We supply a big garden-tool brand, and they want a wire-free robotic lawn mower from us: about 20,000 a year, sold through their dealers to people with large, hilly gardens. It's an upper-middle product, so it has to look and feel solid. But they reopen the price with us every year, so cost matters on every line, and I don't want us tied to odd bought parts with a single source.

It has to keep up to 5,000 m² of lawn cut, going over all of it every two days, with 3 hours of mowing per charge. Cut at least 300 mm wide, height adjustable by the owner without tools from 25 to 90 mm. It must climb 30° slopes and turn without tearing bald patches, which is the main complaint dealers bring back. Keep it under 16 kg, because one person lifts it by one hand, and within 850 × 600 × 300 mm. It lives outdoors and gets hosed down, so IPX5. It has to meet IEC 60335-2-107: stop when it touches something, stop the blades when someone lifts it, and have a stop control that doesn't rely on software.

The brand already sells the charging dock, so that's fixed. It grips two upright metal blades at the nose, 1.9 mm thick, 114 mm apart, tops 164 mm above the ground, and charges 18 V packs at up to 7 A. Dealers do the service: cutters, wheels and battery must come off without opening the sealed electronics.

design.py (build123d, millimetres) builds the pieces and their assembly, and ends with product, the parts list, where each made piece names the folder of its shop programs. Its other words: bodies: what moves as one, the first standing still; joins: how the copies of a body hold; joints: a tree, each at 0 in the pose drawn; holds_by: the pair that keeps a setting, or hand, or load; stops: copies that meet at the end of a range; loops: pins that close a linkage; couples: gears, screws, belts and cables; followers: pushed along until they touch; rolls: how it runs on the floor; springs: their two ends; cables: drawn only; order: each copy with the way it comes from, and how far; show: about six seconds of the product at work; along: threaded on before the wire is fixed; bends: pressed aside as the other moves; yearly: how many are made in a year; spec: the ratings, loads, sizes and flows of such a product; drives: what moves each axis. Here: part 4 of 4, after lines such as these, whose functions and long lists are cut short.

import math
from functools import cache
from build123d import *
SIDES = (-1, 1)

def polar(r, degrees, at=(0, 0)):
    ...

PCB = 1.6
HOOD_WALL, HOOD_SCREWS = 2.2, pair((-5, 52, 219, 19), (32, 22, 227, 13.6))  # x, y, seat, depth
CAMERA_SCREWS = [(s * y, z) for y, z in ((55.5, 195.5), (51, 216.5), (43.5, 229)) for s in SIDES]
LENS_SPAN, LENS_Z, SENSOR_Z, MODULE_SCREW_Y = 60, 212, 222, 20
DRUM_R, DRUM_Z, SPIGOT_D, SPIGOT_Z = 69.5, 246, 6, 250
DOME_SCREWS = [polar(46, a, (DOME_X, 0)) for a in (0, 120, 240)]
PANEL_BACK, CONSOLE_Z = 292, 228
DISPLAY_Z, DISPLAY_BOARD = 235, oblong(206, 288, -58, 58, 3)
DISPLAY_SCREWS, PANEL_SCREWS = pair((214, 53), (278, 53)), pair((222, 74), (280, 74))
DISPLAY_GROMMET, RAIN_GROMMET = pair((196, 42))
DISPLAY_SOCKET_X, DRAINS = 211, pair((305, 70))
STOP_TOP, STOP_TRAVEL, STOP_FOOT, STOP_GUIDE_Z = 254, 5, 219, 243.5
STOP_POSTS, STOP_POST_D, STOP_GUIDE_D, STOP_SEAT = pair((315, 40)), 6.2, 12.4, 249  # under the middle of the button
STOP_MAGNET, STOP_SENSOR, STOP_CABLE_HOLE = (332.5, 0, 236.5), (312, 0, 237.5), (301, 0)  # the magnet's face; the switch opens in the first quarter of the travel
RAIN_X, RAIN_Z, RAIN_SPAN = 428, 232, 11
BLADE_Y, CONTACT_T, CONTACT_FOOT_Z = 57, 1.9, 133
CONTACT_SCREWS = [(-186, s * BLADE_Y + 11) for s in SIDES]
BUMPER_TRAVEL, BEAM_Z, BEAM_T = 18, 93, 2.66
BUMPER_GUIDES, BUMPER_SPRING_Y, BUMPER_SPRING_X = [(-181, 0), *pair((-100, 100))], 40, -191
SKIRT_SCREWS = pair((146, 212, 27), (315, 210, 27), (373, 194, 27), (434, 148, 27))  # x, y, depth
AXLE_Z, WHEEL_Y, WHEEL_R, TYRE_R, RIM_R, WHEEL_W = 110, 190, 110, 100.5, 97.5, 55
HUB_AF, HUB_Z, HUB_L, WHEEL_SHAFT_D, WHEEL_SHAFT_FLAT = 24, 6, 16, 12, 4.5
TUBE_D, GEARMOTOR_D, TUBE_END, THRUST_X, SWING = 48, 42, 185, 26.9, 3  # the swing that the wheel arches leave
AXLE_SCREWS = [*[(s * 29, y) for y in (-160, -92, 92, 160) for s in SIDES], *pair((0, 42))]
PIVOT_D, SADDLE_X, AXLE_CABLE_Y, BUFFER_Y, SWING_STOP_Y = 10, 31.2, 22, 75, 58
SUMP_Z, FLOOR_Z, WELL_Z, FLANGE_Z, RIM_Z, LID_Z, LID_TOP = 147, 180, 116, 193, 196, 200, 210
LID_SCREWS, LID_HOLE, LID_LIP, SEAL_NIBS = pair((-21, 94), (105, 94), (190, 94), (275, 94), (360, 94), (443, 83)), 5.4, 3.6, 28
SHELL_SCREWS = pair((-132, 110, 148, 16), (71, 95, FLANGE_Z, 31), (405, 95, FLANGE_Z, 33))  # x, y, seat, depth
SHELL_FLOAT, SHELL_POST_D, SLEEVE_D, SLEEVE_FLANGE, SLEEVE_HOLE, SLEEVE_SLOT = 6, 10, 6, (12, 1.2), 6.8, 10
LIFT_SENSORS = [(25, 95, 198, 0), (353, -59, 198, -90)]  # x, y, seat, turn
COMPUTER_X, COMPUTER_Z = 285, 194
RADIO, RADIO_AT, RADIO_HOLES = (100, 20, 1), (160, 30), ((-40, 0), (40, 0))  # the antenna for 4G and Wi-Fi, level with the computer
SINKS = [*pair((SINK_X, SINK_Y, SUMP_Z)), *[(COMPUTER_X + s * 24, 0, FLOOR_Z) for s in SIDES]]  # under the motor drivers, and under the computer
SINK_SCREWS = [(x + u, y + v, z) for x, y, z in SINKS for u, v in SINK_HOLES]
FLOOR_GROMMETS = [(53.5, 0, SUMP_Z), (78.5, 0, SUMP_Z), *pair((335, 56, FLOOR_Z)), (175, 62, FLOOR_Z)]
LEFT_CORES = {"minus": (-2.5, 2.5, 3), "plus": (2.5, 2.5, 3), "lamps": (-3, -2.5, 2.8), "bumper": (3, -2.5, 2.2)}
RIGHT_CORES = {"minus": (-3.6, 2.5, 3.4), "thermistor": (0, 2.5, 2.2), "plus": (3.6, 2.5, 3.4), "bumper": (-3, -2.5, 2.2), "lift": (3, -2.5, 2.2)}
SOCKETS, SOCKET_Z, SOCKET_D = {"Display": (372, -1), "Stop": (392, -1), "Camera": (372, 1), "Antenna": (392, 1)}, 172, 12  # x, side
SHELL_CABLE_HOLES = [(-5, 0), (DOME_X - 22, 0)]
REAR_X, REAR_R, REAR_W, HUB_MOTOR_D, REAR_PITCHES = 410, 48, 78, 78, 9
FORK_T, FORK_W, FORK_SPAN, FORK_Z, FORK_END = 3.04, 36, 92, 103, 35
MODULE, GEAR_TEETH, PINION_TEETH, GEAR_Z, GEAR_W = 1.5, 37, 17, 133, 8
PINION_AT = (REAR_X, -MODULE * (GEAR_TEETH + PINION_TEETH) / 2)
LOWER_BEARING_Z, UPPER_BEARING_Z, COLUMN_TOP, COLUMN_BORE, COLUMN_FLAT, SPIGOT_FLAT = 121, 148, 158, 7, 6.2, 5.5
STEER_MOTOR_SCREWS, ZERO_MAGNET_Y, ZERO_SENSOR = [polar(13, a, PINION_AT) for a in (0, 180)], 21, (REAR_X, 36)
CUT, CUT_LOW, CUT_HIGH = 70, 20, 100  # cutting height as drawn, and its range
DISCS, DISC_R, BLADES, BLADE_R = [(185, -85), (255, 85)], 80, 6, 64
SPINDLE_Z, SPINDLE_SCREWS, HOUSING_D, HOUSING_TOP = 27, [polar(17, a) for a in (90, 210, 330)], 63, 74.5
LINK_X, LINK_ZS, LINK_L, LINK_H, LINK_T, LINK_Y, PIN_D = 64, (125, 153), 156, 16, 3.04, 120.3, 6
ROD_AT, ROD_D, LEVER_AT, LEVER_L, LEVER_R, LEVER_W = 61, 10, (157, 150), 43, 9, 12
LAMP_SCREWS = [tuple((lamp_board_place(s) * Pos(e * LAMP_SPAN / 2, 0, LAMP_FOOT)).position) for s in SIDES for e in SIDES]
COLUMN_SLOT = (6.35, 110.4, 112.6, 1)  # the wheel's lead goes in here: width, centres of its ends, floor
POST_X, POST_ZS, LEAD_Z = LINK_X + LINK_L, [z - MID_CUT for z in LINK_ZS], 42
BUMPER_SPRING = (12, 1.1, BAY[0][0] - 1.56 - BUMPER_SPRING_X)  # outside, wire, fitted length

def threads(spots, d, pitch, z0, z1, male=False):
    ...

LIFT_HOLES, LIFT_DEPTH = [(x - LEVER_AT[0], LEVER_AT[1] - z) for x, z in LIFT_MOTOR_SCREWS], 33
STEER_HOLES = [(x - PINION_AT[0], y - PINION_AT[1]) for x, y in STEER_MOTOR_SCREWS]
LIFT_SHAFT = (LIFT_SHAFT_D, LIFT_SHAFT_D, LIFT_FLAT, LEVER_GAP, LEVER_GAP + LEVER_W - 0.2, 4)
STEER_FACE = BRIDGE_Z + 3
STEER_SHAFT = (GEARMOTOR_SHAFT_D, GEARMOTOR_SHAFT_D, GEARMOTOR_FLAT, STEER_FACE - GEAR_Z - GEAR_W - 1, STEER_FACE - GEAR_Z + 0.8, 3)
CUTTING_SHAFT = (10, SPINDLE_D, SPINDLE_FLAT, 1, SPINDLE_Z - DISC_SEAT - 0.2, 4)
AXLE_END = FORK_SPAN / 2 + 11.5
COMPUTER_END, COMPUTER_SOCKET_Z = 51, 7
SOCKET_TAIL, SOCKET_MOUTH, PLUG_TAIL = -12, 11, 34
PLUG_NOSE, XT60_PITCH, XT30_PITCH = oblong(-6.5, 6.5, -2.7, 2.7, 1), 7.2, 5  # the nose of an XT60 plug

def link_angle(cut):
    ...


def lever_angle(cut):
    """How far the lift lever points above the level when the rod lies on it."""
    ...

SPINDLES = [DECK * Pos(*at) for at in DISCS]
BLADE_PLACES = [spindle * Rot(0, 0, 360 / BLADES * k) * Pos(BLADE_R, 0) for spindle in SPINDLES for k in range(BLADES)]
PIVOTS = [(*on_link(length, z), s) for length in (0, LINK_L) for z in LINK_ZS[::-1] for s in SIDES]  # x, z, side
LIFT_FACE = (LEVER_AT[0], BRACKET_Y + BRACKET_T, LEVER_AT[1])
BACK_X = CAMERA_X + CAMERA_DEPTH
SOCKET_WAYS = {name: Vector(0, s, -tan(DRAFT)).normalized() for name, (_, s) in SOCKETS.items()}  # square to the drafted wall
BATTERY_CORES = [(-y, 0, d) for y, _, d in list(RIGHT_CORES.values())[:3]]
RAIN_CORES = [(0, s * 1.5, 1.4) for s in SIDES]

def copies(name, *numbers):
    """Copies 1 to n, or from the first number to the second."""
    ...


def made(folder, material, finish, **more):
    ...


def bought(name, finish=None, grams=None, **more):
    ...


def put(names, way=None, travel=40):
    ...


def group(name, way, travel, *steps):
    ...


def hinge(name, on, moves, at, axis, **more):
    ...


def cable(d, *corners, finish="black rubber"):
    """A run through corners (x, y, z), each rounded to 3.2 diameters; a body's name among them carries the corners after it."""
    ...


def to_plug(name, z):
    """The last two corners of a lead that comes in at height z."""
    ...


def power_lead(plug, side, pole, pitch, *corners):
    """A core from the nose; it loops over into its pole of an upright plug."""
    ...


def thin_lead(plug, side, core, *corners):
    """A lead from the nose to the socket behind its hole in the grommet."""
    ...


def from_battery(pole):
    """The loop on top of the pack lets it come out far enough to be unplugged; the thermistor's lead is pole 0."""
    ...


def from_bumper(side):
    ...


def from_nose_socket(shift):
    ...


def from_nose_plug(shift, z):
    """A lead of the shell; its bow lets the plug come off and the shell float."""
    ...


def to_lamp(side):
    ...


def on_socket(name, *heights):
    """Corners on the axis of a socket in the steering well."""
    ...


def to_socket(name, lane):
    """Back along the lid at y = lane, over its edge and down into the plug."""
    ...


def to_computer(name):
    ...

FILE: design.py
def rear_wheel_lead():
    """Out of the axle's collar inside the fork, round behind the crown and up the column; above it, two loose turns take up the steering."""
    y, z, r = (REAR_W + FORK_SPAN) / 4, COLUMN_SLOT[1], 15
    coil = [(*polar(r / math.cos(math.pi / 8), -112.5 - 45 * k, (REAR_X - 12, r)), 173.5 + 1.4 * k) for k in range(16)]
    return cable(4, "fork", (REAR_X, y, REAR_R + 8), (REAR_X, y, REAR_R + 18), (REAR_X + 31, y, 98), (REAR_X + 31, 0, z), (REAR_X - 1.2, 0, z), (REAR_X, 0, COLUMN_TOP + 0.5), (REAR_X, 0, 173),
                 "frame", *coil, (370, 0, 194), (362, -45.5, 190), (190, -45.5, 190), *to_plug("rear wheel", 190))


UP, DOWN, AHEAD, BEHIND, LEFT, RIGHT = [0, 0, 1], [0, 0, -1], [-1, 0, 0], [1, 0, 0], [0, -1, 0], [0, 1, 0]
HANDS = [(1, -1, "left", LEFT), (2, 1, "right", RIGHT)]  # copy number, side, name, outward
SILVER, BLACK, STEEL = "#a9aaad paint", "#1e1e20 plastic", "stainless steel"
WHEEL_MOTOR = "brushless planetary gear motor 42 mm, 18 V 30 W, 90:1, Hall sensors, sealed"
HUB_MOTOR = "geared brushless hub motor 78 mm, 18 V 30 W, Hall sensors, sealed"
STEERING_MOTOR = "DC planetary gear motor 32 mm, 18 V 10 W, 139:1, with encoder"
LIFT_MOTOR = "DC worm gear motor 18 V 6 W, self-locking, shaft 10 with a flat, with absolute encoder on its output, sealed"
CUTTING_MOTOR = "brushless motor 52 mm, 18 V 60 W, 2800 rpm, Hall sensors, sealed"
LEVER_RANGE = [round(lever_angle(cut) - lever_angle(CUT), 1) for cut in (CUT_LOW - 0.5, CUT_HIGH + 0.5)]
LINK_RANGE = [round(link_angle(cut) - link_angle(CUT), 1) for cut in (CUT_LOW, CUT_HIGH)]
HARNESS_GROMMETS = ["Left harness grommet-1", "Right harness grommet-1"]
DISC_AT = [tuple(place.position) for place in SPINDLES]
CONNECTORS = {"Display": "M12, 5 poles, A-coded", "Stop": "M12, 3 poles, B-coded", "Camera": "M12, 8 poles, X-coded", "Antenna": "M12, coaxial 50 ohm"}
NOSE_CONNECTOR = "sealed latching connector, 6 poles, 13 A"

product = {
    "name": "Wire-free robotic lawn mower",
    "yearly": 20000,
    "pieces": {
        "Shell": made("shell", "ASA", SILVER),
        "Left lens": made("left_lens", "PC", "#f4f4f4 plastic"), "Right lens": made("right_lens", "PC", "#f4f4f4 plastic"),
        "Lamp base": made("lamp_base", "PC", "white plastic"), "Lamp cover": made("lamp_cover", "PC", "clear"),
        "Left scoop": made("left_scoop", "ASA", BLACK), "Right scoop": made("right_scoop", "ASA", BLACK),
        "Left arch liner": made("left_arch_liner", "ASA", BLACK), "Right arch liner": made("right_arch_liner", "ASA", BLACK),
        "Handle": made("handle", "ASA", SILVER), "Grip": made("grip", "PA6-GF30", "#2c2c2e plastic"),
        "Hood": made("hood", "ASA", "#2c2c2e plastic"),
        "Camera case": made("camera_case", "aluminium A380", "black paint"),
        "Camera bezel": made("camera_bezel", "aluminium A380", "#4a4a4c paint"),
        "Camera gasket": made("camera_gasket", "foam", "black rubber"),
        "Dome": made("dome", "ASA", SILVER),
        "Panel": made("panel", "ASA", "#2c2c2e plastic"),
        "Panel gasket": made("panel_gasket", "foam", "black rubber"),
        "Key film": made("key_film", "PC", "#85878a plastic"),
        "Keypad": made("keypad", "silicone", "#85878a rubber"),
        "Stop button": made("stop_button", "ASA", "#ee3a3e plastic"),
        "Rain sensor": made("rain_sensor", "ASA", BLACK),
        "Charging blade": made("charging_blade", "brass C260", "nickel"),
        "Contact pad": made("contact_pad", "rubber EPDM", "#3a3a3c rubber"),
        "Middle bumper": made("middle_bumper", "PP", "#2a2a2c plastic"),
        "Left bumper": made("left_bumper", "PP", "#2a2a2c plastic"), "Right bumper": made("right_bumper", "PP", "#2a2a2c plastic"),
        "Bumper beam": made("bumper_beam", "galvanised steel DX51D", "black paint"),
        "Bumper spring": made("bumper_spring", "stainless steel 304", STEEL),
        "Stop spring": made("stop_spring", "stainless steel 304", STEEL),
        "Left skirt": made("left_skirt", "PP", BLACK), "Right skirt": made("right_skirt", "PP", BLACK), "Tail skirt": made("tail_skirt", "PP", BLACK),
        "Rim": made("rim", "PP-GF30", "#f0622a plastic"),
        "Tyre": made("tyre", "TPE", "black rubber"),
        "Wheel cover": made("wheel_cover", "ASA", BLACK),
        "Hub cap": made("hub_cap", "TPE", "#1e1e20 rubber"),
        "Wheel hub": made("wheel_hub", "sintered stainless steel", STEEL),
        "Upper axle half": made("upper_axle_half", "PA6-GF30", BLACK), "Lower axle half": made("lower_axle_half", "PA6-GF30", BLACK),
        "Cradle": made("cradle", "PA6-GF30", BLACK),
        "Axle pin": made("axle_pin", "stainless steel 304", STEEL),
        "Tub": made("tub", "PP-GF30", BLACK),
        "Lid": made("lid", "PP-GF30", BLACK),
        "Lid seal": made("lid_seal", "foam", "black rubber"),
        "Hatch": made("hatch", "PA6-GF30", BLACK),
        "Hatch gasket": made("hatch_gasket", "foam", "black rubber"),
        "Battery pad": made("battery_pad", "foam", "black rubber"),
        "Heat sink": made("heat_sink", "aluminium A380", "aluminium"),
        "Sink gasket": made("sink_gasket", "foam", "black rubber"),
        "Thermal pad": made("thermal_pad", "silicone", "#8fa3b8 rubber"),
        "Main board": made("main_board", "FR4", "green plastic"),
        "Display board": made("display_board", "FR4", "green plastic"),
        "Lamp board": made("lamp_board", "FR4", "white plastic"),
        "Column": made("column", "stainless steel 304", STEEL),
        "Fork": made("fork", "stainless steel 304", STEEL),
        "Steering gear": made("steering_gear", "PA6-GF30", "white plastic"),
        "Pinion": made("pinion", "sintered steel", "steel"),
        "Steering bridge": made("steering_bridge", "PA6-GF30", BLACK),
        "Rear tyre": made("rear_tyre", "rubber EPDM", "black rubber"),
        "Deck link": made("deck_link", "stainless steel 304", STEEL),
        "Link pin": made("link_pin", "cold-heading steel C10C", "zinc steel"),
        "Lift rod": made("lift_rod", "stainless steel 304", STEEL),
        "Lift bracket": made("lift_bracket", "galvanised steel DX51D", "zinc steel"),
        "Lift lever": made("lift_lever", "sintered stainless steel", STEEL),
        "Deck shield": made("deck_shield", "PP-GF30", BLACK),
        "Deck carrier": made("deck_carrier", "PP-GF30", BLACK),
        "Disc": made("disc", "PA6-GF30", BLACK),
        "Disc hub": made("disc_hub", "sintered stainless steel", STEEL),
        "Blade": made("blade", "stainless steel 420", STEEL),

        "Wheel gearmotor": bought(WHEEL_MOTOR, "steel", 860), "Wheel shaft": bought(WHEEL_MOTOR, "steel", 60, threads=threads([(0, 0)], 8, 1.25, HUB_Z + HUB_L, 41, True)),
        "Hub motor axle": bought(HUB_MOTOR, "steel", 650, threads=[t for s in SIDES for t in threads([(0, 0)], 10, 1, s * FORK_SPAN / 2, s * AXLE_END, True)]),
        "Hub motor shell": bought(HUB_MOTOR, "black paint", 420),
        "Steering gearmotor": bought(STEERING_MOTOR, "steel", 215, threads=threads(STEER_HOLES, 3, 0.5, 0, 7)),
        "Steering shaft": bought(STEERING_MOTOR, "steel", 6, threads=threads([(0, 0)], 3, 0.5, -STEER_SHAFT[4], 9 - STEER_SHAFT[4])),
        "Lift gearmotor": bought(LIFT_MOTOR, "steel", 330, threads=threads(LIFT_HOLES, 3, 0.5, 0, 7)),
        "Lift shaft": bought(LIFT_MOTOR, "steel", 15, threads=threads([(0, 0)], 4, 0.7, -LIFT_SHAFT[4], 9 - LIFT_SHAFT[4])),
        "Cutting motor": bought(CUTTING_MOTOR, "black paint", 430, threads=threads(SPINDLE_SCREWS, 4, 0.7, 0, 8)),
        "Cutting shaft": bought(CUTTING_MOTOR, "steel", 12, threads=threads([(0, 0)], 4, 0.7, -CUTTING_SHAFT[4], 9 - CUTTING_SHAFT[4])),
        "Battery": bought("lithium-ion battery pack 18 V 14 Ah, 5S4P, 30 A, with protection board and thermistor", "#2b4f8c plastic", 1250),
        "Battery plug": bought("plug XT60 with two signal pins", "#e6b422 plastic", 4),
        **{f"{name} socket": bought(f"sealed panel socket {kind}, with O-ring and lead", "nickel", 12,
                                    threads=[t for z in ((0, SOCKET_TAIL), (2, SOCKET_MOUTH)) for t in threads([(0, 0)], SOCKET_D, 1, *z, True)]) for name, kind in CONNECTORS.items()},
        **{f"{name} plug": bought(f"sealed cable plug {kind}", "black plastic", 12, threads=threads([(0, 0)], SOCKET_D, 1, 3, SOCKET_MOUTH)) for name, kind in CONNECTORS.items()},
        "Socket nut": bought("connector nut M12 x 1, 14 across flats", "nickel", threads=threads([(0, 0)], SOCKET_D, 1, 0, 3)),
        "Nose socket": bought(f"socket of a {NOSE_CONNECTOR}, with screw lug", "black plastic", 9), "Nose plug": bought(f"plug of a {NOSE_CONNECTOR}", "black plastic", 8),
        "Computer": bought("vision computer module 10 TOPS with RTK receiver, Wi-Fi and 4G, 9-24 V 8 W", "aluminium", 260),
        "Camera module": bought("stereo and time-of-flight camera module 5 V 2 W", "black plastic", 45, threads=threads([(s * MODULE_SCREW_Y, 0) for s in SIDES], 3, 0.5, 0, 6)),
        "Camera glass": bought("cover glass 2 mm, cut to shape", "clear", 14, material="glass"),
        "Antenna": bought("active multi-band GNSS patch antenna 70 mm, 3.3 V, sealed", "#d8d2c0 plastic", 70),
        "Radio antenna": bought("board antenna 100 x 20 x 1 for 4G and Wi-Fi, 50 ohm, with two holes and a twin coaxial lead", "black plastic", 6),
        "LCD": bought("segment LCD module 62 x 22, 5 V, with backlight and cover lens", "#808385 plastic", 18),
        **{name: bought(f"potted Hall switch 5 V, push-pull, {kind}", "black plastic", 3)
           for name, kind in (("Zero sensor", "on at 5 mT"), ("Bumper sensor", "on at 15 mT"), ("Stop sensor", "on at 15 mT at its tip"), ("Lift sensor", "on at 12 mT, off at 10"))},
        "Wheel brush": bought("wheel cleaning brush, nine nylon tufts", "#c8452f plastic", 22, material="PA6"),
        "Grommet": bought("split membrane grommet 20 x 3, for leads of 3 to 6 mm", "black rubber", 2, material="rubber EPDM"),
        **{name: bought(f"split harness grommet 20 x 3, {holes} holes", "black rubber", 2, material="rubber EPDM")
           for name, holes in (("Left harness grommet", len(LEFT_CORES)), ("Right harness grommet", len(RIGHT_CORES)), ("Battery grommet", len(BATTERY_CORES)), ("Rain grommet", len(RAIN_CORES)))},
        "Vent": bought("snap-in membrane vent 12 x 3", "black rubber", 1, material="TPE"),
        "Cable seal": bought("cable seal 4 x 7 x 8", "black rubber", material="silicone"),
        "Column bush": bought("oval cable bush 6.5 x 9 x 5", "black rubber", material="rubber EPDM"),
        **{name: bought("cable seal 2.8 x 6 x 4", "black rubber", material="silicone") for name in ("Camera seal", "Lamp seal")},
        "Ring terminal": bought("crimp ring terminal M3, tinned", STEEL, 0.3),
        "Buffer": bought("push-in conical rubber buffer 12 x 13", "black rubber", material="rubber EPDM"),
        "Column seal": bought("shaft seal 18 x 30 x 5, ribbed outside", "black rubber", 3, material="rubber NBR"),
        "Pivot bush": bought("flanged polymer bush 10 x 12 x 13", "#d9c58a plastic", 1, material="acetal (POM)"),
        "Link bush": bought("flanged polymer bush 6 x 8 x 16", "#d9c58a plastic", 0.5, material="acetal (POM)"),
        "Shell sleeve": bought("flanged spacer sleeve 4.4 x 6 x 9, flange 12, stainless", STEEL, 2),
        "Blade screw": bought("shoulder screw M4, shoulder 6 x 1.5, pan head, stainless, with locking patch", STEEL, 2, threads=threads([(0, 0)], 4, 0.7, -1.5, -7, True)),
        **{f"{place} bearing {ring}": bought(f"sealed ball bearing {size}-2RS", "steel") for place, size in (("Lower", 6902), ("Upper", 6901)) for ring in ("outer", "inner")},
        **{f"{place} tolerance ring": bought(f"corrugated tolerance ring {size}, for a plastic housing", STEEL, 1) for place, size in (("Lower", "28 x 7"), ("Upper", "24 x 6"))},
        "Fork washer": bought("wedge-locking washer pair M10, 10.7 x 21 x 2", STEEL),
        **{name: bought("mudguard washer 4.3 x 20 x 1.25", STEEL) for name in ("Guide washer", "Grip washer")},
        **{name: bought(kind) for kind, names in {
            "TAPPING 4.2x22": ["Shell screw", "Brush screw"],
            "TAPPING 4.2x13": ["Lid screw", "Hatch screw", "Axle screw", "Cradle screw", "Bridge screw", "Bracket screw", "Carrier screw", "Grip screw", "Skirt screw", "Guide screw", "Bumper screw"],
            "TAPPING 2.9x13": ["Sensor screw", "Lift sensor screw", "Hood screw"],
            "TAPPING 2.9x9.5": ["Sink screw", "Computer screw", "Radio screw", "Board screw", "Lamp screw", "Contact screw", "Socket screw", "Dome screw", "Panel screw", "Stop screw"],
            "TAPPING 2.9x8": ["Display screw"],
            "ISO7045 M3x8 with locking patch": ["Module screw", "Camera screw", "Steering motor screw", "Lift motor screw", "Shaft screw"],
            "ISO7045 M3x10 stainless": ["Bezel screw"], "ISO7045 M3x12 stainless": ["Rain electrode"],
            "ISO7045 M4x8 with locking patch": ["Cutting motor screw", "Hub screw", "Disc screw", "Lever screw"],
            "ISO10511 M3": ["Electrode nut"], "ISO7040 M8": ["Wheel nut"], "ISO4035 M10x1": ["Fork nut"],
            "ISO7089 M8": ["Wheel washer"], "NYLON M3": ["Sealing washer"],
            "DIN6799 5": ["Link clip"], "DIN6799 8": ["Axle clip"], "DIN6799 10": ["Column clip"],
            "INSERT M4x6": ["Blade insert"], "MAGNET 6x3": ["Zero magnet", "Stop magnet", "Bumper magnet", "Lift magnet"]}.items() for name in names},

        **{name: bought(f"large washer ISO 7093 M{d}", STEEL) for name, d in (("Shaft washer", 3), ("Stop washer", 3), ("Hub washer", 4), ("Lever washer", 4))},
    },
    "bodies": {
        "frame": ["Tub-1"],
        "axle": ["Upper axle half-1", "Lower axle half-1", *copies("Axle screw", len(AXLE_SCREWS)), *copies("Pivot bush", 2), *copies("Wheel gearmotor", 2)],
        **{f"{hand} wheel": [f"{name}-{k}" for name in ("Wheel shaft", "Wheel hub", "Rim", "Tyre", "Wheel cover", "Wheel washer", "Wheel nut", "Hub cap")] for k, _, hand, _ in HANDS},
        "fork": ["Column-1", "Fork-1", "Column clip-1", "Cable seal-1", "Column bush-1", "Lower bearing inner-1", "Upper bearing inner-1", "Steering gear-1", "Zero magnet-1",
                 "Hub motor axle-1", *copies("Fork washer", 2), *copies("Fork nut", 2)],
        "pinion": ["Steering shaft-1", "Pinion-1", "Shaft washer-1", "Shaft screw-1"],
        "rear wheel": ["Hub motor shell-1", "Rear tyre-1"],
        "lever": ["Lift shaft-1", "Lift lever-1", "Lever washer-1", "Lever screw-1"],
        "upper links": [*copies("Deck link", 2), "Lift rod-1"],
        **{f"{hand} link": [f"Deck link-{k + 2}"] for k, _, hand, _ in HANDS},
        "deck": ["Deck shield-1", "Deck carrier-1", *copies("Carrier screw", 6), *copies("Cutting motor", 2), *copies("Cutting motor screw", 6),
                 *[c for name in ("Link bush", "Link pin", "Link clip") for c in copies(name, 5, 8)]],
        **{f"{hand} disc": [*[f"{name}-{k}" for name in ("Cutting shaft", "Disc hub", "Hub washer", "Hub screw", "Disc")], *copies("Disc screw", 3 * k - 2, 3 * k),
                            *[c for name in ("Blade insert", "Blade screw") for c in copies(name, BLADES * (k - 1) + 1, BLADES * k)]] for k, _, hand, _ in HANDS},
        **{f"blade {k}": [f"Blade-{k}"] for k in range(1, 2 * BLADES + 1)},
        "bumper": ["Bumper beam-1", "Middle bumper-1", "Left bumper-1", "Right bumper-1", *copies("Bumper screw", 6), *copies("Bumper magnet", 2)],
        "shell": [*[f"{name}-1" for name in ("Shell", "Left lens", "Right lens", "Left scoop", "Right scoop", "Left arch liner", "Right arch liner", "Handle", "Grip", "Camera case", "Camera module",
                                             "Camera seal", "Camera gasket", "Camera bezel", "Camera glass", "Hood", "Antenna", "Dome", "Panel", "Panel gasket", "Key film", "Display board", "LCD",
                                             "Keypad", "Rain sensor", "Rain grommet", "Stop sensor", "Left skirt", "Right skirt", "Tail skirt")], "Grommet-6", "Sensor screw-4",
                  *[c for name in ("Lift magnet", "Lamp board", "Lamp base", "Lamp cover", "Lamp seal", "Grip washer", "Grip screw", "Contact pad", "Charging blade", "Contact screw", "Sealing washer",
                                   "Module screw", "Camera screw", "Stop spring", "Rain electrode", "Ring terminal", "Electrode nut", "Wheel brush", "Brush screw") for c in copies(name, 2)],
                  *[c for name, spots in (("Shell sleeve", SHELL_SCREWS), ("Shell screw", SHELL_SCREWS), ("Lamp screw", LAMP_SCREWS), ("Bezel screw", CAMERA_SCREWS), ("Hood screw", HOOD_SCREWS),
                                          ("Dome screw", DOME_SCREWS), ("Display screw", DISPLAY_SCREWS), ("Panel screw", PANEL_SCREWS), ("Skirt screw", SKIRT_SCREWS[2:])) for c in copies(name, len(spots))]],
        "stop button": ["Stop button-1", "Stop magnet-1", *copies("Stop washer", 2), *copies("Stop screw", 2)],
    },
    "joins": [
        *[[c, "Shell-1", "glue"] for c in ("Left lens-1", "Right lens-1", "Left scoop-1", "Right scoop-1", "Left arch liner-1", "Right arch liner-1", "Handle-1", "Antenna-1", "Panel gasket-1",
                                           *copies("Contact pad", 2), *copies("Lift magnet", 2))],
        *[join for k in (1, 2) for join in ([f"Lamp cover-{k}", f"Lamp base-{k}", "glue"], [f"Lamp seal-{k}", f"Lamp cover-{k}", "press"])],
        ["Key film-1", "Panel-1", "glue"], ["Key film-1", "LCD-1", "glue"], ["Camera glass-1", "Camera bezel-1", "glue"],
        ["Stop magnet-1", "Stop button-1", "glue"], ["Battery pad-1", "Battery-1", "glue"],
        *[[c, "Bumper beam-1", "glue"] for c in copies("Bumper magnet", 2)], ["Hatch gasket-1", "Hatch-1", "glue"], *[[c, "Tub-1", "press"] for c in copies("Buffer", 2)],
        ["LCD-1", "Display board-1", "solder"],  # by a header of five pins, which isn't drawn
        ["Battery plug-1", "Battery-1", "press"], ["Nose plug-1", "Nose socket-1", "press"],  # their sprung contacts hold them, and a hand pulls them
        ["Lid seal-1", "Lid-1", "press"], *[[f"Link bush-{k}", "Tub-1" if k < 5 else "Deck carrier-1", "press"] for k in range(1, 9)],
        *[[f"Tyre-{k}", f"Rim-{k}", "overmould"] for k in (1, 2)], *[[f"Hub cap-{k}", f"Wheel cover-{k}", "press"] for k in (1, 2)],
        ["Column seal-1", "Tub-1", "press"], ["Camera seal-1", "Camera case-1", "press"],
        # the tolerance rings are drawn plain and as fitted; their waves stand 0.4 higher when free
        *[[f"{place} tolerance ring-1", c, "press"] for place, seat in (("Lower", "Tub-1"), ("Upper", "Steering bridge-1")) for c in (seat, f"{place} bearing outer-1")],
        ["Lower bearing inner-1", "Column-1", "press"], ["Upper bearing inner-1", "Column-1", "press"],  # a push fit, between shoulders and the clip
        ["Zero magnet-1", "Steering gear-1", "glue"], *[[c, "Column-1", "press"] for c in ("Cable seal-1", "Column bush-1")], ["Rear tyre-1", "Hub motor shell-1", "glue"],
        ["Column-1", "Fork-1", "weld"],
        *[[f"Blade insert-{k + 1}", f"Disc-{k // BLADES + 1}", "press"] for k in range(2 * BLADES)],  # knurled, and pressed in hot
        ["Axle clip-1", "Axle pin-1", "snap"], ["Column clip-1", "Column-1", "snap"],
        *[[f"Link clip-{k}", f"Link pin-{k}", "snap"] for k in range(1, 9)],
        *[[c, "Lift rod-1", "weld"] for c in copies("Deck link", 2)],  # in a jig, with a pin through each pair of reamed holes
        *[[c, "Tub-1", "snap"] for c in (*copies("Grommet", 5), *HARNESS_GROMMETS, "Battery grommet-1")], *[[c, "Shell-1", "snap"] for c in ("Grommet-6", "Rain grommet-1")], ["Vent-1", "Lid-1", "snap"],
    ],
    "joints": [
        hinge("axle swing", "frame", "axle", (0, 0, AXLE_Z), BEHIND, range=[-SWING, SWING], holds_by="load", lifted=True),
        *[hinge(f"{hand} wheel", "axle", f"{hand} wheel", (0, s * WHEEL_Y, AXLE_Z), LEFT) for _, s, hand, _ in HANDS],
        hinge("steering", "frame", "fork", (REAR_X, 0, LOWER_BEARING_Z), UP, range=[-90, 90]),
        hinge("pinion", "frame", "pinion", (*PINION_AT, STEER_FACE), UP),
        hinge("rear wheel", "fork", "rear wheel", (REAR_X, 0, REAR_R), LEFT),
        hinge("lever", "frame", "lever", LIFT_FACE, RIGHT, range=LEVER_RANGE),
        hinge("deck lift", "frame", "upper links", (LINK_X, 0, LINK_ZS[1]), LEFT, range=LINK_RANGE),
        hinge("deck", "upper links", "deck", (PIVOTS[4][0], 0, PIVOTS[4][1]), LEFT),
        *[hinge(f"{hand} link", "frame", f"{hand} link", (LINK_X, s * LINK_Y, LINK_ZS[0]), LEFT) for _, s, hand, _ in HANDS],
        *[hinge(f"{hand} disc", "deck", f"{hand} disc", DISC_AT[k - 1], UP) for k, _, hand, _ in HANDS],
        *[hinge(f"blade {k + 1}", f"{HANDS[k // BLADES][2]} disc", f"blade {k + 1}", place.position, UP, holds_by="load") for k, place in enumerate(BLADE_PLACES)],
        # A knock on one end also turns it, by 1.4 degrees about the far guide
        {"name": "bumper", "type": "slide", "on": "frame", "moves": "bumper", "at": [*BUMPER_GUIDES[0], BEAM_Z], "axis": BEHIND, "range": [0, BUMPER_TRAVEL]},
        # Whoever lifts the mower takes the shell up first, and it falls back on its posts; lifted at one end or side, it tilts
        {"name": "shell", "type": "slide", "on": "frame", "moves": "shell", "at": [SHELL_SCREWS[2][0], 0, FLANGE_Z], "axis": UP, "range": [0, SHELL_FLOAT], "holds_by": "hand"},
        {"name": "stop button", "type": "slide", "on": "shell", "moves": "stop button", "at": [*STOP_POSTS[0], CONSOLE_Z], "axis": DOWN, "range": [0, STOP_TRAVEL]},
    ],
    "stops": [
        *[{"joint": "axle swing", "at": s * SWING, "between": ["Upper axle half-1", "Tub-1"]} for s in SIDES],
        *[{"joint": "bumper", "at": at, "between": ["Bumper beam-1", "Tub-1"]} for at in (0, BUMPER_TRAVEL)],
        {"joint": "shell", "at": 0, "between": ["Shell-1", "Tub-1"]}, {"joint": "shell", "at": SHELL_FLOAT, "between": ["Shell sleeve-3", "Tub-1"]},
        {"joint": "stop button", "at": 0, "between": ["Stop washer-1", "Shell-1"]}, {"joint": "stop button", "at": STOP_TRAVEL, "between": ["Stop button-1", "Shell-1"]},
    ],
    "bends": [[c, "Upper axle half-1"] for c in copies("Buffer", 2)],
    "loops": [{"between": [f"{hand} link", "deck"], "at": [PIVOTS[6][0], s * LINK_Y, PIVOTS[6][1]], "axis": LEFT} for _, s, hand, _ in HANDS],
    "couples": [{"follows": "pinion", "drive": "steering", "ratio": -GEAR_TEETH / PINION_TEETH, "between": ["Pinion-1", "Steering gear-1"]}],
    # The gearmotor turns the lever, and the links follow: their rod only lies on it, so the deck can ride up over a bump.
    "followers": [{"joint": "lever", "between": ["Lift lever-1", "Lift rod-1"], "toward": 1}],
    "springs": [
        *[{"copy": f"Bumper spring-{k}", "from": ["bumper", [BUMPER_SPRING_X, s * BUMPER_SPRING_Y, BEAM_Z + BEAM_T / 2]],
           "to": ["frame", [BUMPER_SPRING_X + BUMPER_SPRING[2], s * BUMPER_SPRING_Y, BEAM_Z + BEAM_T / 2]]} for k, s, _, _ in HANDS],
        *[{"copy": f"Stop spring-{k + 1}", "from": ["shell", [*at, CONSOLE_Z]], "to": ["stop button", [*at, STOP_SEAT]]} for k, at in enumerate(STOP_POSTS)],
    ],
    # The controller holds the mower to 0.3 m/s, two thirds of what the wheel motors reach
    "drives": [
        *[{"joint": f"{hand} wheel", "by": [f"Wheel gearmotor-{k}", f"Wheel shaft-{k}"], "rated": 4.5, "peak": 9, "speed": 234} for k, _, hand, _ in HANDS],
        {"joint": "rear wheel", "by": ["Hub motor axle-1", "Hub motor shell-1"], "rated": 2.4, "peak": 4, "speed": 540},
        {"joint": "steering", "by": ["Steering gearmotor-1", "Steering shaft-1"], "rated": 2.9, "peak": 5, "speed": 124},
        {"joint": "deck lift", "by": ["Lift gearmotor-1", "Lift shaft-1"], "rated": 4, "peak": 8, "speed": 7, "brake": True},
        *[{"joint": f"{hand} disc", "by": [f"Cutting motor-{k}", f"Cutting shaft-{k}"], "rated": 0.2, "peak": 0.27, "speed": 16800} for k, _, hand, _ in HANDS],
    ],
    "rolls": {"along": AHEAD, "wheels": [["left wheel", "Tyre-1"], ["right wheel", "Tyre-2"], ["rear wheel", "Rear tyre-1"]]},
    # Supply: the pack gives 18 V (21 V full) through its own protection and a 30 A fuse on the main board.
    #   motor rail, 18 V, 25 A with every motor at its peak: behind a 30 A relay, whose coil the stop switch, either lift switch or a break in their leads cuts without the controller.
    #     100 ohm from the switched rail charge it before the relay closes, and keep the bridges awake after it has opened; they pass 0.2 A, too little to drive.
    #     The bridges then brake the discs in 0.6 s into the pack, through a diode, and short the wheels' windings. The controller reads the rail, and so finds a welded contact
    #   switched rail, 18 V, fused at 3 A: the power key or the dock turns it on, and the controller holds it or lets it go. Off, the pack gives under 0.3 mA and no motor can run.
    #     It feeds the computer (0.7 A), which gives the camera 5 V and the antenna 3.3 V, and the headlights, 60 mA each, through a 0.25 A fuse and a switch in their plus lead
    #   5 V, 1.5 A, stepped down from the switched rail: the relay, and through a 0.5 A resettable fuse the Hall sensors, encoders, switches and display board
    #   3.3 V, 0.3 A, from a regulator: controller, and the inertial unit that tells it of tilting
    #   charging, 7 A from the dock's charger: blades, 10 A fuse, two transistors back to back that keep them dead, and a shunt. The controller reads the pack's voltage and thermistor,
    #     the dock's voltage and the current: so it goes home, knows when it has docked and is full, and refuses to charge a hot or frozen pack
    # Wheel gearmotors and hub motor (4 A peak) and cutting motors (5 A): a three-phase bridge DRV8316 (8 A) each, under vector control from two phase currents; phases and Hall sensors share a lead
    # Steering (2 A) and lift (1 A): an H-bridge DRV8871 each; motor and encoder share a lead. The worm is the lift's brake; the wheels have none
    # Bumper, lift, zero and stop switches: a lead each to the main board. Keys, LCD and rain electrodes: display board, on a serial link, with a core for the power key
    # The computer's 4G and Wi-Fi radios: a coaxial core each, in one lead, to the board antenna ahead of it
    # The leads come with their plugs on; only that of the hub motor gets its housing after it has been threaded up the column. Plugs on the boards aren't drawn
    "cables": [
        *[power_lead("battery", 1, pole, XT60_PITCH, *from_battery(pole)) for pole in SIDES], thin_lead("thermistor", 1, "thermistor", *from_battery(0)),
        *[thin_lead(f"{hand} bumper", s, "bumper", *from_bumper(s)) for _, s, hand, _ in HANDS],
        thin_lead("front lift", 1, "lift", *[Vector(LIFT_SENSORS[0][:3]) + way for way in ((4, 0, 3), (12, 0, 3), (12, 15, 3), (12, 15, -15))], (-60, 88, 172), (-60, 56, 170), (-48, 34, 170)),
        *[power_lead("charger", -1, pole, XT30_PITCH, *from_nose_socket(-2.5 - 2 * pole), (-80 - 2 * pole, -30 + 2.5 * pole, 158)) for pole in SIDES],
        thin_lead("lamps", -1, "lamps", *from_nose_socket(5), (-62, -30, 158)),
        # the nose plug's leads are soldered to the lamp boards and to the feet of the blades
        cable(2.8, *from_nose_plug(-6.6, 150), *to_lamp(-1)),
        *[cable(3, *from_nose_plug(2.2 * pole, 156 + 2 * pole), (-150, -122, 146 + 2 * pole), (-160 + 2 * pole, -90, 140), (-162 + 2 * pole, y, CONTACT_FOOT_Z - 1.5), (x + 4, y, CONTACT_FOOT_Z - 1.5),
                finish="red rubber" if pole > 0 else "black rubber") for pole, (x, y) in zip(SIDES, CONTACT_SCREWS)],
        cable(2.8, *from_nose_plug(6.6, 163), (-147, -120, 153), (-156, -80, 150), (-156, 100, 148), *to_lamp(1)),
        *[cable(4, "axle", (11, s * 72, AXLE_Z), (11, s * AXLE_CABLE_Y, AXLE_Z), "frame", (x, s * AXLE_CABLE_Y, AXLE_Z), (x, 0, 130), (x, 0, z), *to_plug(f"{hand} wheel", z))
          for (_, s, hand, _), (x, *_), z in zip(HANDS, FLOOR_GROMMETS, (186, 192))],
        # they hang free in a bow from housing to grommet, 20 longer than the lowest cut asks
        *[cable(5, "deck", *[(x + way, y, CUT + LEAD_Z) for way in (26, 46)], (gx, s * 122, CUT + LEAD_Z), (gx, gy, CUT + LEAD_Z), "frame", (gx, gy, 201), (190, s * 56, 201), *to_plug(f"{hand} disc", 201))
          for (_, s, hand, _), (x, y, _), (gx, gy, _) in zip(HANDS, DISC_AT, FLOOR_GROMMETS[2:])],
        cable(3.5, *[(FLOOR_GROMMETS[4][0], y, LEVER_AT[1]) for y in (LIFT_FACE[1] + LIFT_DEPTH, FLOOR_GROMMETS[4][1])], (*FLOOR_GROMMETS[4][:2], 196), (60, 56, 196), *to_plug("lift", 198)),
        rear_wheel_lead(),
        cable(3.5, (PINION_AT[0] - 14, PINION_AT[1], 195), (378, PINION_AT[1], 195), (362, -45.5, 194.5), (92, -45.5, 196.5), *to_plug("steering", 196.5)),
        cable(2.2, (ZERO_SENSOR[0], ZERO_SENSOR[1] + 4, STEER_FACE + 3), (ZERO_SENSOR[0], ZERO_SENSOR[1] + 20, STEER_FACE + 3), (405, 72, 189), (190, 77, 189), *to_plug("zero", 189)),
        cable(2.2, *[(LIFT_SENSORS[1][0], LIFT_SENSORS[1][1] - way, LIFT_SENSORS[1][2] + 3) for way in (4, 17)], (20, -76, 201), *to_plug("rear lift", 201)),
        cable(4, *to_computer("main board")[::-1], *to_plug("computer", COMPUTER_Z + COMPUTER_SOCKET_Z)),
        cable(2.8, *to_computer("radio")[::-1], (RADIO_AT[0] + 20, RADIO_AT[1], COMPUTER_Z + COMPUTER_SOCKET_Z), (*RADIO_AT, COMPUTER_Z + RADIO[2])),
        # from the sockets in the steering well to the boards
        cable(2.8, *on_socket("Camera", SOCKET_TAIL, SOCKET_TAIL - 10), (372, 63, 195), *to_computer("camera")),
        cable(2.8, *on_socket("Antenna", SOCKET_TAIL, SOCKET_TAIL - 10), (392, 63, 195), (372, 30, 201), *to_computer("antenna")),
        cable(3.2, *on_socket("Display", SOCKET_TAIL, SOCKET_TAIL - 11), (372, -63, 194), (345, -67, 194), (190, -67, 194), (70, -72, 194), *to_plug("display", 194)),
        cable(2.2, *on_socket("Stop", SOCKET_TAIL, SOCKET_TAIL - 8), (392, -66, 188.5), (380, -76, 188.5), (20, -76, 188.5), *to_plug("stop", 188.5)),
        # from the shell to their plugs
        cable(2.8, "shell", (BACK_X - 2.5, 0, LENS_Z), (-45, 0, LENS_Z), (-36, 0, 224), (-14, 0, 232), (3, 0, 214), (70, 68, 214), *to_socket("Camera", 68)),
        cable(2.8, "shell", (*SHELL_CABLE_HOLES[1], DRUM_Z), (*SHELL_CABLE_HOLES[1], 226), (150, 62, 214), *to_socket("Antenna", 62)),
        cable(3.2, "shell", *[(x, DISPLAY_GROMMET[1], DISPLAY_Z + PCB + 3.5) for x in (DISPLAY_SOCKET_X - 3, DISPLAY_GROMMET[0])], (*DISPLAY_GROMMET, 214), (222, -68, 214), *to_socket("Display", 68)),
        cable(2.2, "shell", (STOP_SENSOR[0] - 4, 0, STOP_SENSOR[2] + 3), (STOP_CABLE_HOLE[0] - 0.5, 0, STOP_SENSOR[2] + 3), (*STOP_CABLE_HOLE, 214), (STOP_CABLE_HOLE[0], -62, 214), *to_socket("Stop", 62)),
        *[cable(1.4, "shell", (RAIN_X - 10, s * RAIN_SPAN / 2, RAIN_Z - 4.5), (405, s * RAIN_SPAN / 2, RAIN_Z - 4.5), (385, 14 + y, 216), (280, 14 + y, 216), (220, RAIN_GROMMET[1] + y, 216),
                *[(x, RAIN_GROMMET[1] + y, z) for x, z in ((RAIN_GROMMET[0], 216), (RAIN_GROMMET[0], DISPLAY_Z + PCB + 2.5), (DISPLAY_SOCKET_X - 3, DISPLAY_Z + PCB + 2.5))])
          for s, (_, y, _) in zip(SIDES, RAIN_CORES)],
    ],
    "order": [
        put("Tub-1"), put(copies("Grommet", 5), UP, 80), put(HARNESS_GROMMETS, BEHIND, 20), put("Battery grommet-1", UP, 80),
        put([*copies("Buffer", 2), *copies("Sink gasket", len(SINKS))], DOWN, 130), put(copies("Heat sink", len(SINKS)), DOWN, 140), put(copies("Sink screw", len(SINK_SCREWS)), DOWN, 130),
        *[put([f"Link bush-{k}", f"Link bush-{k + 2}"], way) for k, _, _, way in HANDS],
        # steering
        put("Lower tolerance ring-1", DOWN), put(["Lower bearing outer-1", "Lower bearing inner-1"], DOWN), put("Column seal-1", DOWN),
        *group("fork", DOWN, 80, put("Fork-1"), put("Column-1", UP), put("Column bush-1", BEHIND, 20)),
        *group("gear", UP, 90, put("Steering gear-1"), put("Zero magnet-1", UP, 20)),
        *group("bridge", UP, 90, put("Steering bridge-1"), put("Upper tolerance ring-1", UP, 20), put(["Upper bearing outer-1", "Upper bearing inner-1"], UP, 20),
               put(["Steering gearmotor-1", "Steering shaft-1"], UP), put(copies("Steering motor screw", 2), DOWN, 20), put("Pinion-1", DOWN, 20), put("Shaft washer-1", DOWN, 20),
               put("Shaft screw-1", DOWN, 20), put("Zero sensor-1", UP, 20), put("Sensor screw-1", UP, 20)),
        put(copies("Bridge screw", 4), UP, 80), {"put": ["Column clip-1"], "path": [[-20, 0, 0], [0, 0, 70]]},
        # the fork stays empty until here, so that an anvil backs the column while its upper bearing is pressed on
        *group("rear wheel", DOWN, 100, put(["Hub motor axle-1", "Hub motor shell-1"]), put("Rear tyre-1", LEFT, 100)),
        *[put(f"{name}-{k}", way, 20) for name in ("Fork washer", "Fork nut") for k, _, _, way in HANDS], put("Cable seal-1", UP, 70),
        *[move for k, (name, way) in enumerate(SOCKET_WAYS.items(), 1)
          for move in (put(f"{name} socket-1", list(way), 60), {"put": [f"Socket nut-{k}"], "path": [list(way * -11), [0, 0, 60]]})],
        # links and lift
        *group("upper links", DOWN, 120, put("Lift rod-1"), *[put(f"Deck link-{k}", way, 10) for k, _, _, way in HANDS]),
        *[put(f"Link pin-{k}", way) for k, _, _, way in HANDS], put(copies("Link clip", 2), DOWN, 60),
        *[put(f"{name}-{k + 2}", way) for name in ("Deck link", "Link pin") for k, _, _, way in HANDS], put(copies("Link clip", 3, 4), DOWN),
        *group("lift", DOWN, 130, put("Lift bracket-1"), put(["Lift gearmotor-1", "Lift shaft-1"], RIGHT), put(copies("Lift motor screw", 4), LEFT),
               *[put(c, LEFT) for c in ("Lift lever-1", "Lever washer-1", "Lever screw-1")]),
        put(copies("Bracket screw", 2), DOWN, 130),
        # axle
        *group("axle", DOWN, 90, put("Upper axle half-1"), put([*copies("Wheel gearmotor", 2), *copies("Wheel shaft", 2), *copies("Pivot bush", 2)], DOWN, 60),
               put("Lower axle half-1", DOWN), put(copies("Axle screw", len(AXLE_SCREWS)), DOWN), put("Axle pin-1", AHEAD, 80), put("Axle clip-1", UP)),
        put("Cradle-1", DOWN, 60), put(copies("Cradle screw", 4), DOWN, 70),
        # deck
        *group("deck", DOWN, 160, put("Deck shield-1"), put([*copies("Cutting motor", 2), *copies("Cutting shaft", 2)], UP), put(copies("Cutting motor screw", 6), DOWN, 50),
               put("Deck carrier-1", UP, 70), put(copies("Carrier screw", 6), DOWN, 50), *[put([f"Link bush-{k + 4}", f"Link bush-{k + 6}"], way, 90) for k, _, _, way in HANDS],
               *[put(copies(name, 2), DOWN, 50) for name in ("Disc hub", "Hub washer", "Hub screw")]),
        *[put(f"Link pin-{k + 6}", way) for k, _, _, way in HANDS], put(copies("Link clip", 7, 8), UP, 90),
        *[put(f"Link pin-{k + 4}", way) for k, _, _, way in HANDS], put(copies("Link clip", 5, 6), UP, 60),
        # electronics
        put(copies("Thermal pad", len(SINKS)), UP, 60), put(["Main board-1", "Computer-1", "Radio antenna-1", "Nose socket-1", *copies("Lift sensor", 2)], UP, 80),
        put([*copies("Board screw", 5), *copies("Computer screw", 4), *copies("Radio screw", 2), "Socket screw-1", *copies("Lift sensor screw", 2)], UP, 80),
        *group("lid", UP, 30, put("Lid-1"), put("Lid seal-1", DOWN, 20), put("Vent-1", UP, 20)), put(copies("Lid screw", len(LID_SCREWS)), UP),
        put(copies("Bumper sensor", 2), DOWN, 60), put(copies("Sensor screw", 2, 3), DOWN, 60),
        # shell
        {"group": "camera", "steps": [put("Camera case-1"), put("Camera module-1", AHEAD), put([*copies("Sealing washer", 2), "Camera seal-1"], BEHIND, 20), put(copies("Module screw", 2), BEHIND, 20),
                                      put("Camera gasket-1", AHEAD, 20), put("Camera bezel-1", AHEAD, 20), put(["Camera glass-1", *copies("Bezel screw", len(CAMERA_SCREWS))], AHEAD, 20)]},
        {"group": "display", "steps": [put("Display board-1"), put("LCD-1", UP, 20), put("Keypad-1", UP, 20), put("Panel-1", UP), put(copies("Display screw", 4), DOWN, 30), put("Key film-1", UP, 20)]},
        {"group": "button", "steps": [put("Stop button-1"), put("Stop magnet-1", DOWN, 30)]},
        *[{"group": f"{hand} lamp", "steps": [put(f"Lamp base-{k}"), *[put(f"{name}-{k}", UP, 20) for name in ("Lamp board", "Lamp cover", "Lamp seal")]]} for k, _, hand, _ in HANDS],
        *group("shell", UP, 170, put("Shell-1"), put(["Left lens-1", "Right lens-1"], AHEAD, 120), put("Handle-1", BEHIND, 60), put("Grip-1", BEHIND, 30),
               *[{"put": copies(name, 2), "path": [[-36, 0, 0], [0, 0, -110]]} for name in ("Grip washer", "Grip screw")],
               put(["Left arch liner-1", "Right arch liner-1", *copies("Lift magnet", 2)], DOWN, 130), put(["Grommet-6", "Rain grommet-1"], UP), put("Panel gasket-1", UP),
               put(["Left scoop-1", "Right scoop-1", "Rain sensor-1", *copies("Contact pad", 2), *copies("Stop spring", 2), "Stop sensor-1", "Antenna-1"], UP, 110), put("Sensor screw-4", UP),
               put("@left lamp", DOWN), put("@right lamp", DOWN), put(copies("Charging blade", 2), DOWN, 70), put([*copies("Lamp screw", 4), *copies("Contact screw", 2)], DOWN, 60),
               put("@camera", UP, 80), put("Hood-1", UP, 80), put("@display", UP), put("Dome-1", UP), put("@button", UP, 50),
               put(copies("Rain electrode", 2), UP), put([*copies("Stop washer", 2), *copies("Ring terminal", 2)], DOWN, 140),
               put([*copies("Camera screw", 2), *copies("Hood screw", 4), *copies("Dome screw", 3), *copies("Panel screw", 4), *copies("Stop screw", 2), *copies("Electrode nut", 2)], DOWN, 160)),
        *[put(copies(name, len(SHELL_SCREWS)), DOWN, 170) for name in ("Shell sleeve", "Shell screw")],
        *[{"put": [f"{name} plug-1"], "path": [list(way * 12), [0, 0, -160]]} for name, way in SOCKET_WAYS.items()], {"put": ["Nose plug-1"], "path": [[0, -14, 0], [0, 0, -90]]},
        put("Tail skirt-1", DOWN, 120), put(["Left skirt-1", "Right skirt-1"], DOWN, 120), put(copies("Wheel brush", 2), DOWN, 110),
        put([*copies("Skirt screw", 6), *copies("Brush screw", 2)], DOWN, 130),
        *group("bumper", DOWN, 80, put("Bumper beam-1"), put("Middle bumper-1", UP), put(["Left bumper-1", "Right bumper-1", *copies("Bumper magnet", 2)], UP),
               put(copies("Bumper screw", 6), DOWN), put(copies("Bumper spring", 2), BEHIND)),
        put(copies("Guide washer", 3), DOWN, 60), put(copies("Guide screw", 3), DOWN, 60),
        # battery, discs and wheels
        *group("battery", DOWN, 70, put("Battery-1"), put("Battery pad-1", UP, 20), put("Battery plug-1", LEFT, 20)),
        *group("hatch", DOWN, 40, put("Hatch-1"), put("Hatch gasket-1", UP, 20)), put(copies("Hatch screw", 4), DOWN),
        *[move for k, _, hand, _ in HANDS for own in [(BLADES * (k - 1) + 1, BLADES * k)]
          for move in group(f"{hand} disc", DOWN, 90, put(f"Disc-{k}"), *[put(copies(name, *own), DOWN, 20) for name in ("Blade insert", "Blade", "Blade screw")])],
        put(copies("Disc screw", 6), DOWN, 90),
        *[put(f"Wheel hub-{k}", way, 80) for k, _, _, way in HANDS],
        *[move for k, _, hand, way in HANDS for move in group(f"{hand} wheel", way, 90, put(f"Rim-{k}"), put(f"Tyre-{k}", way, 60))],
        *[put(f"{name}-{k}", way, 60) for name in ("Wheel cover", "Wheel washer", "Wheel nut", "Hub cap") for k, _, _, way in HANDS],
    ],
    "show": [
        {"move": {"deck lift": LINK_RANGE[0] / 2}, "light": True, "seconds": 1.2},
        {"move": {"roll": 400, "left disc": 2160, "right disc": -2160}, "seconds": 2.4, "steady": True},
        {"move": {"steering": 60, "left disc": 3240, "right disc": -3240}, "seconds": 1.2},
        {"move": {"steering": 0, "deck lift": LINK_RANGE[1], "roll": 0}, "seconds": 1.8},
    ],
    "spec": {"size": [741, 513, None], "grams": 14500, "volts": 18, "watts": 84, "ip": 5, "run_hours": 3},
}
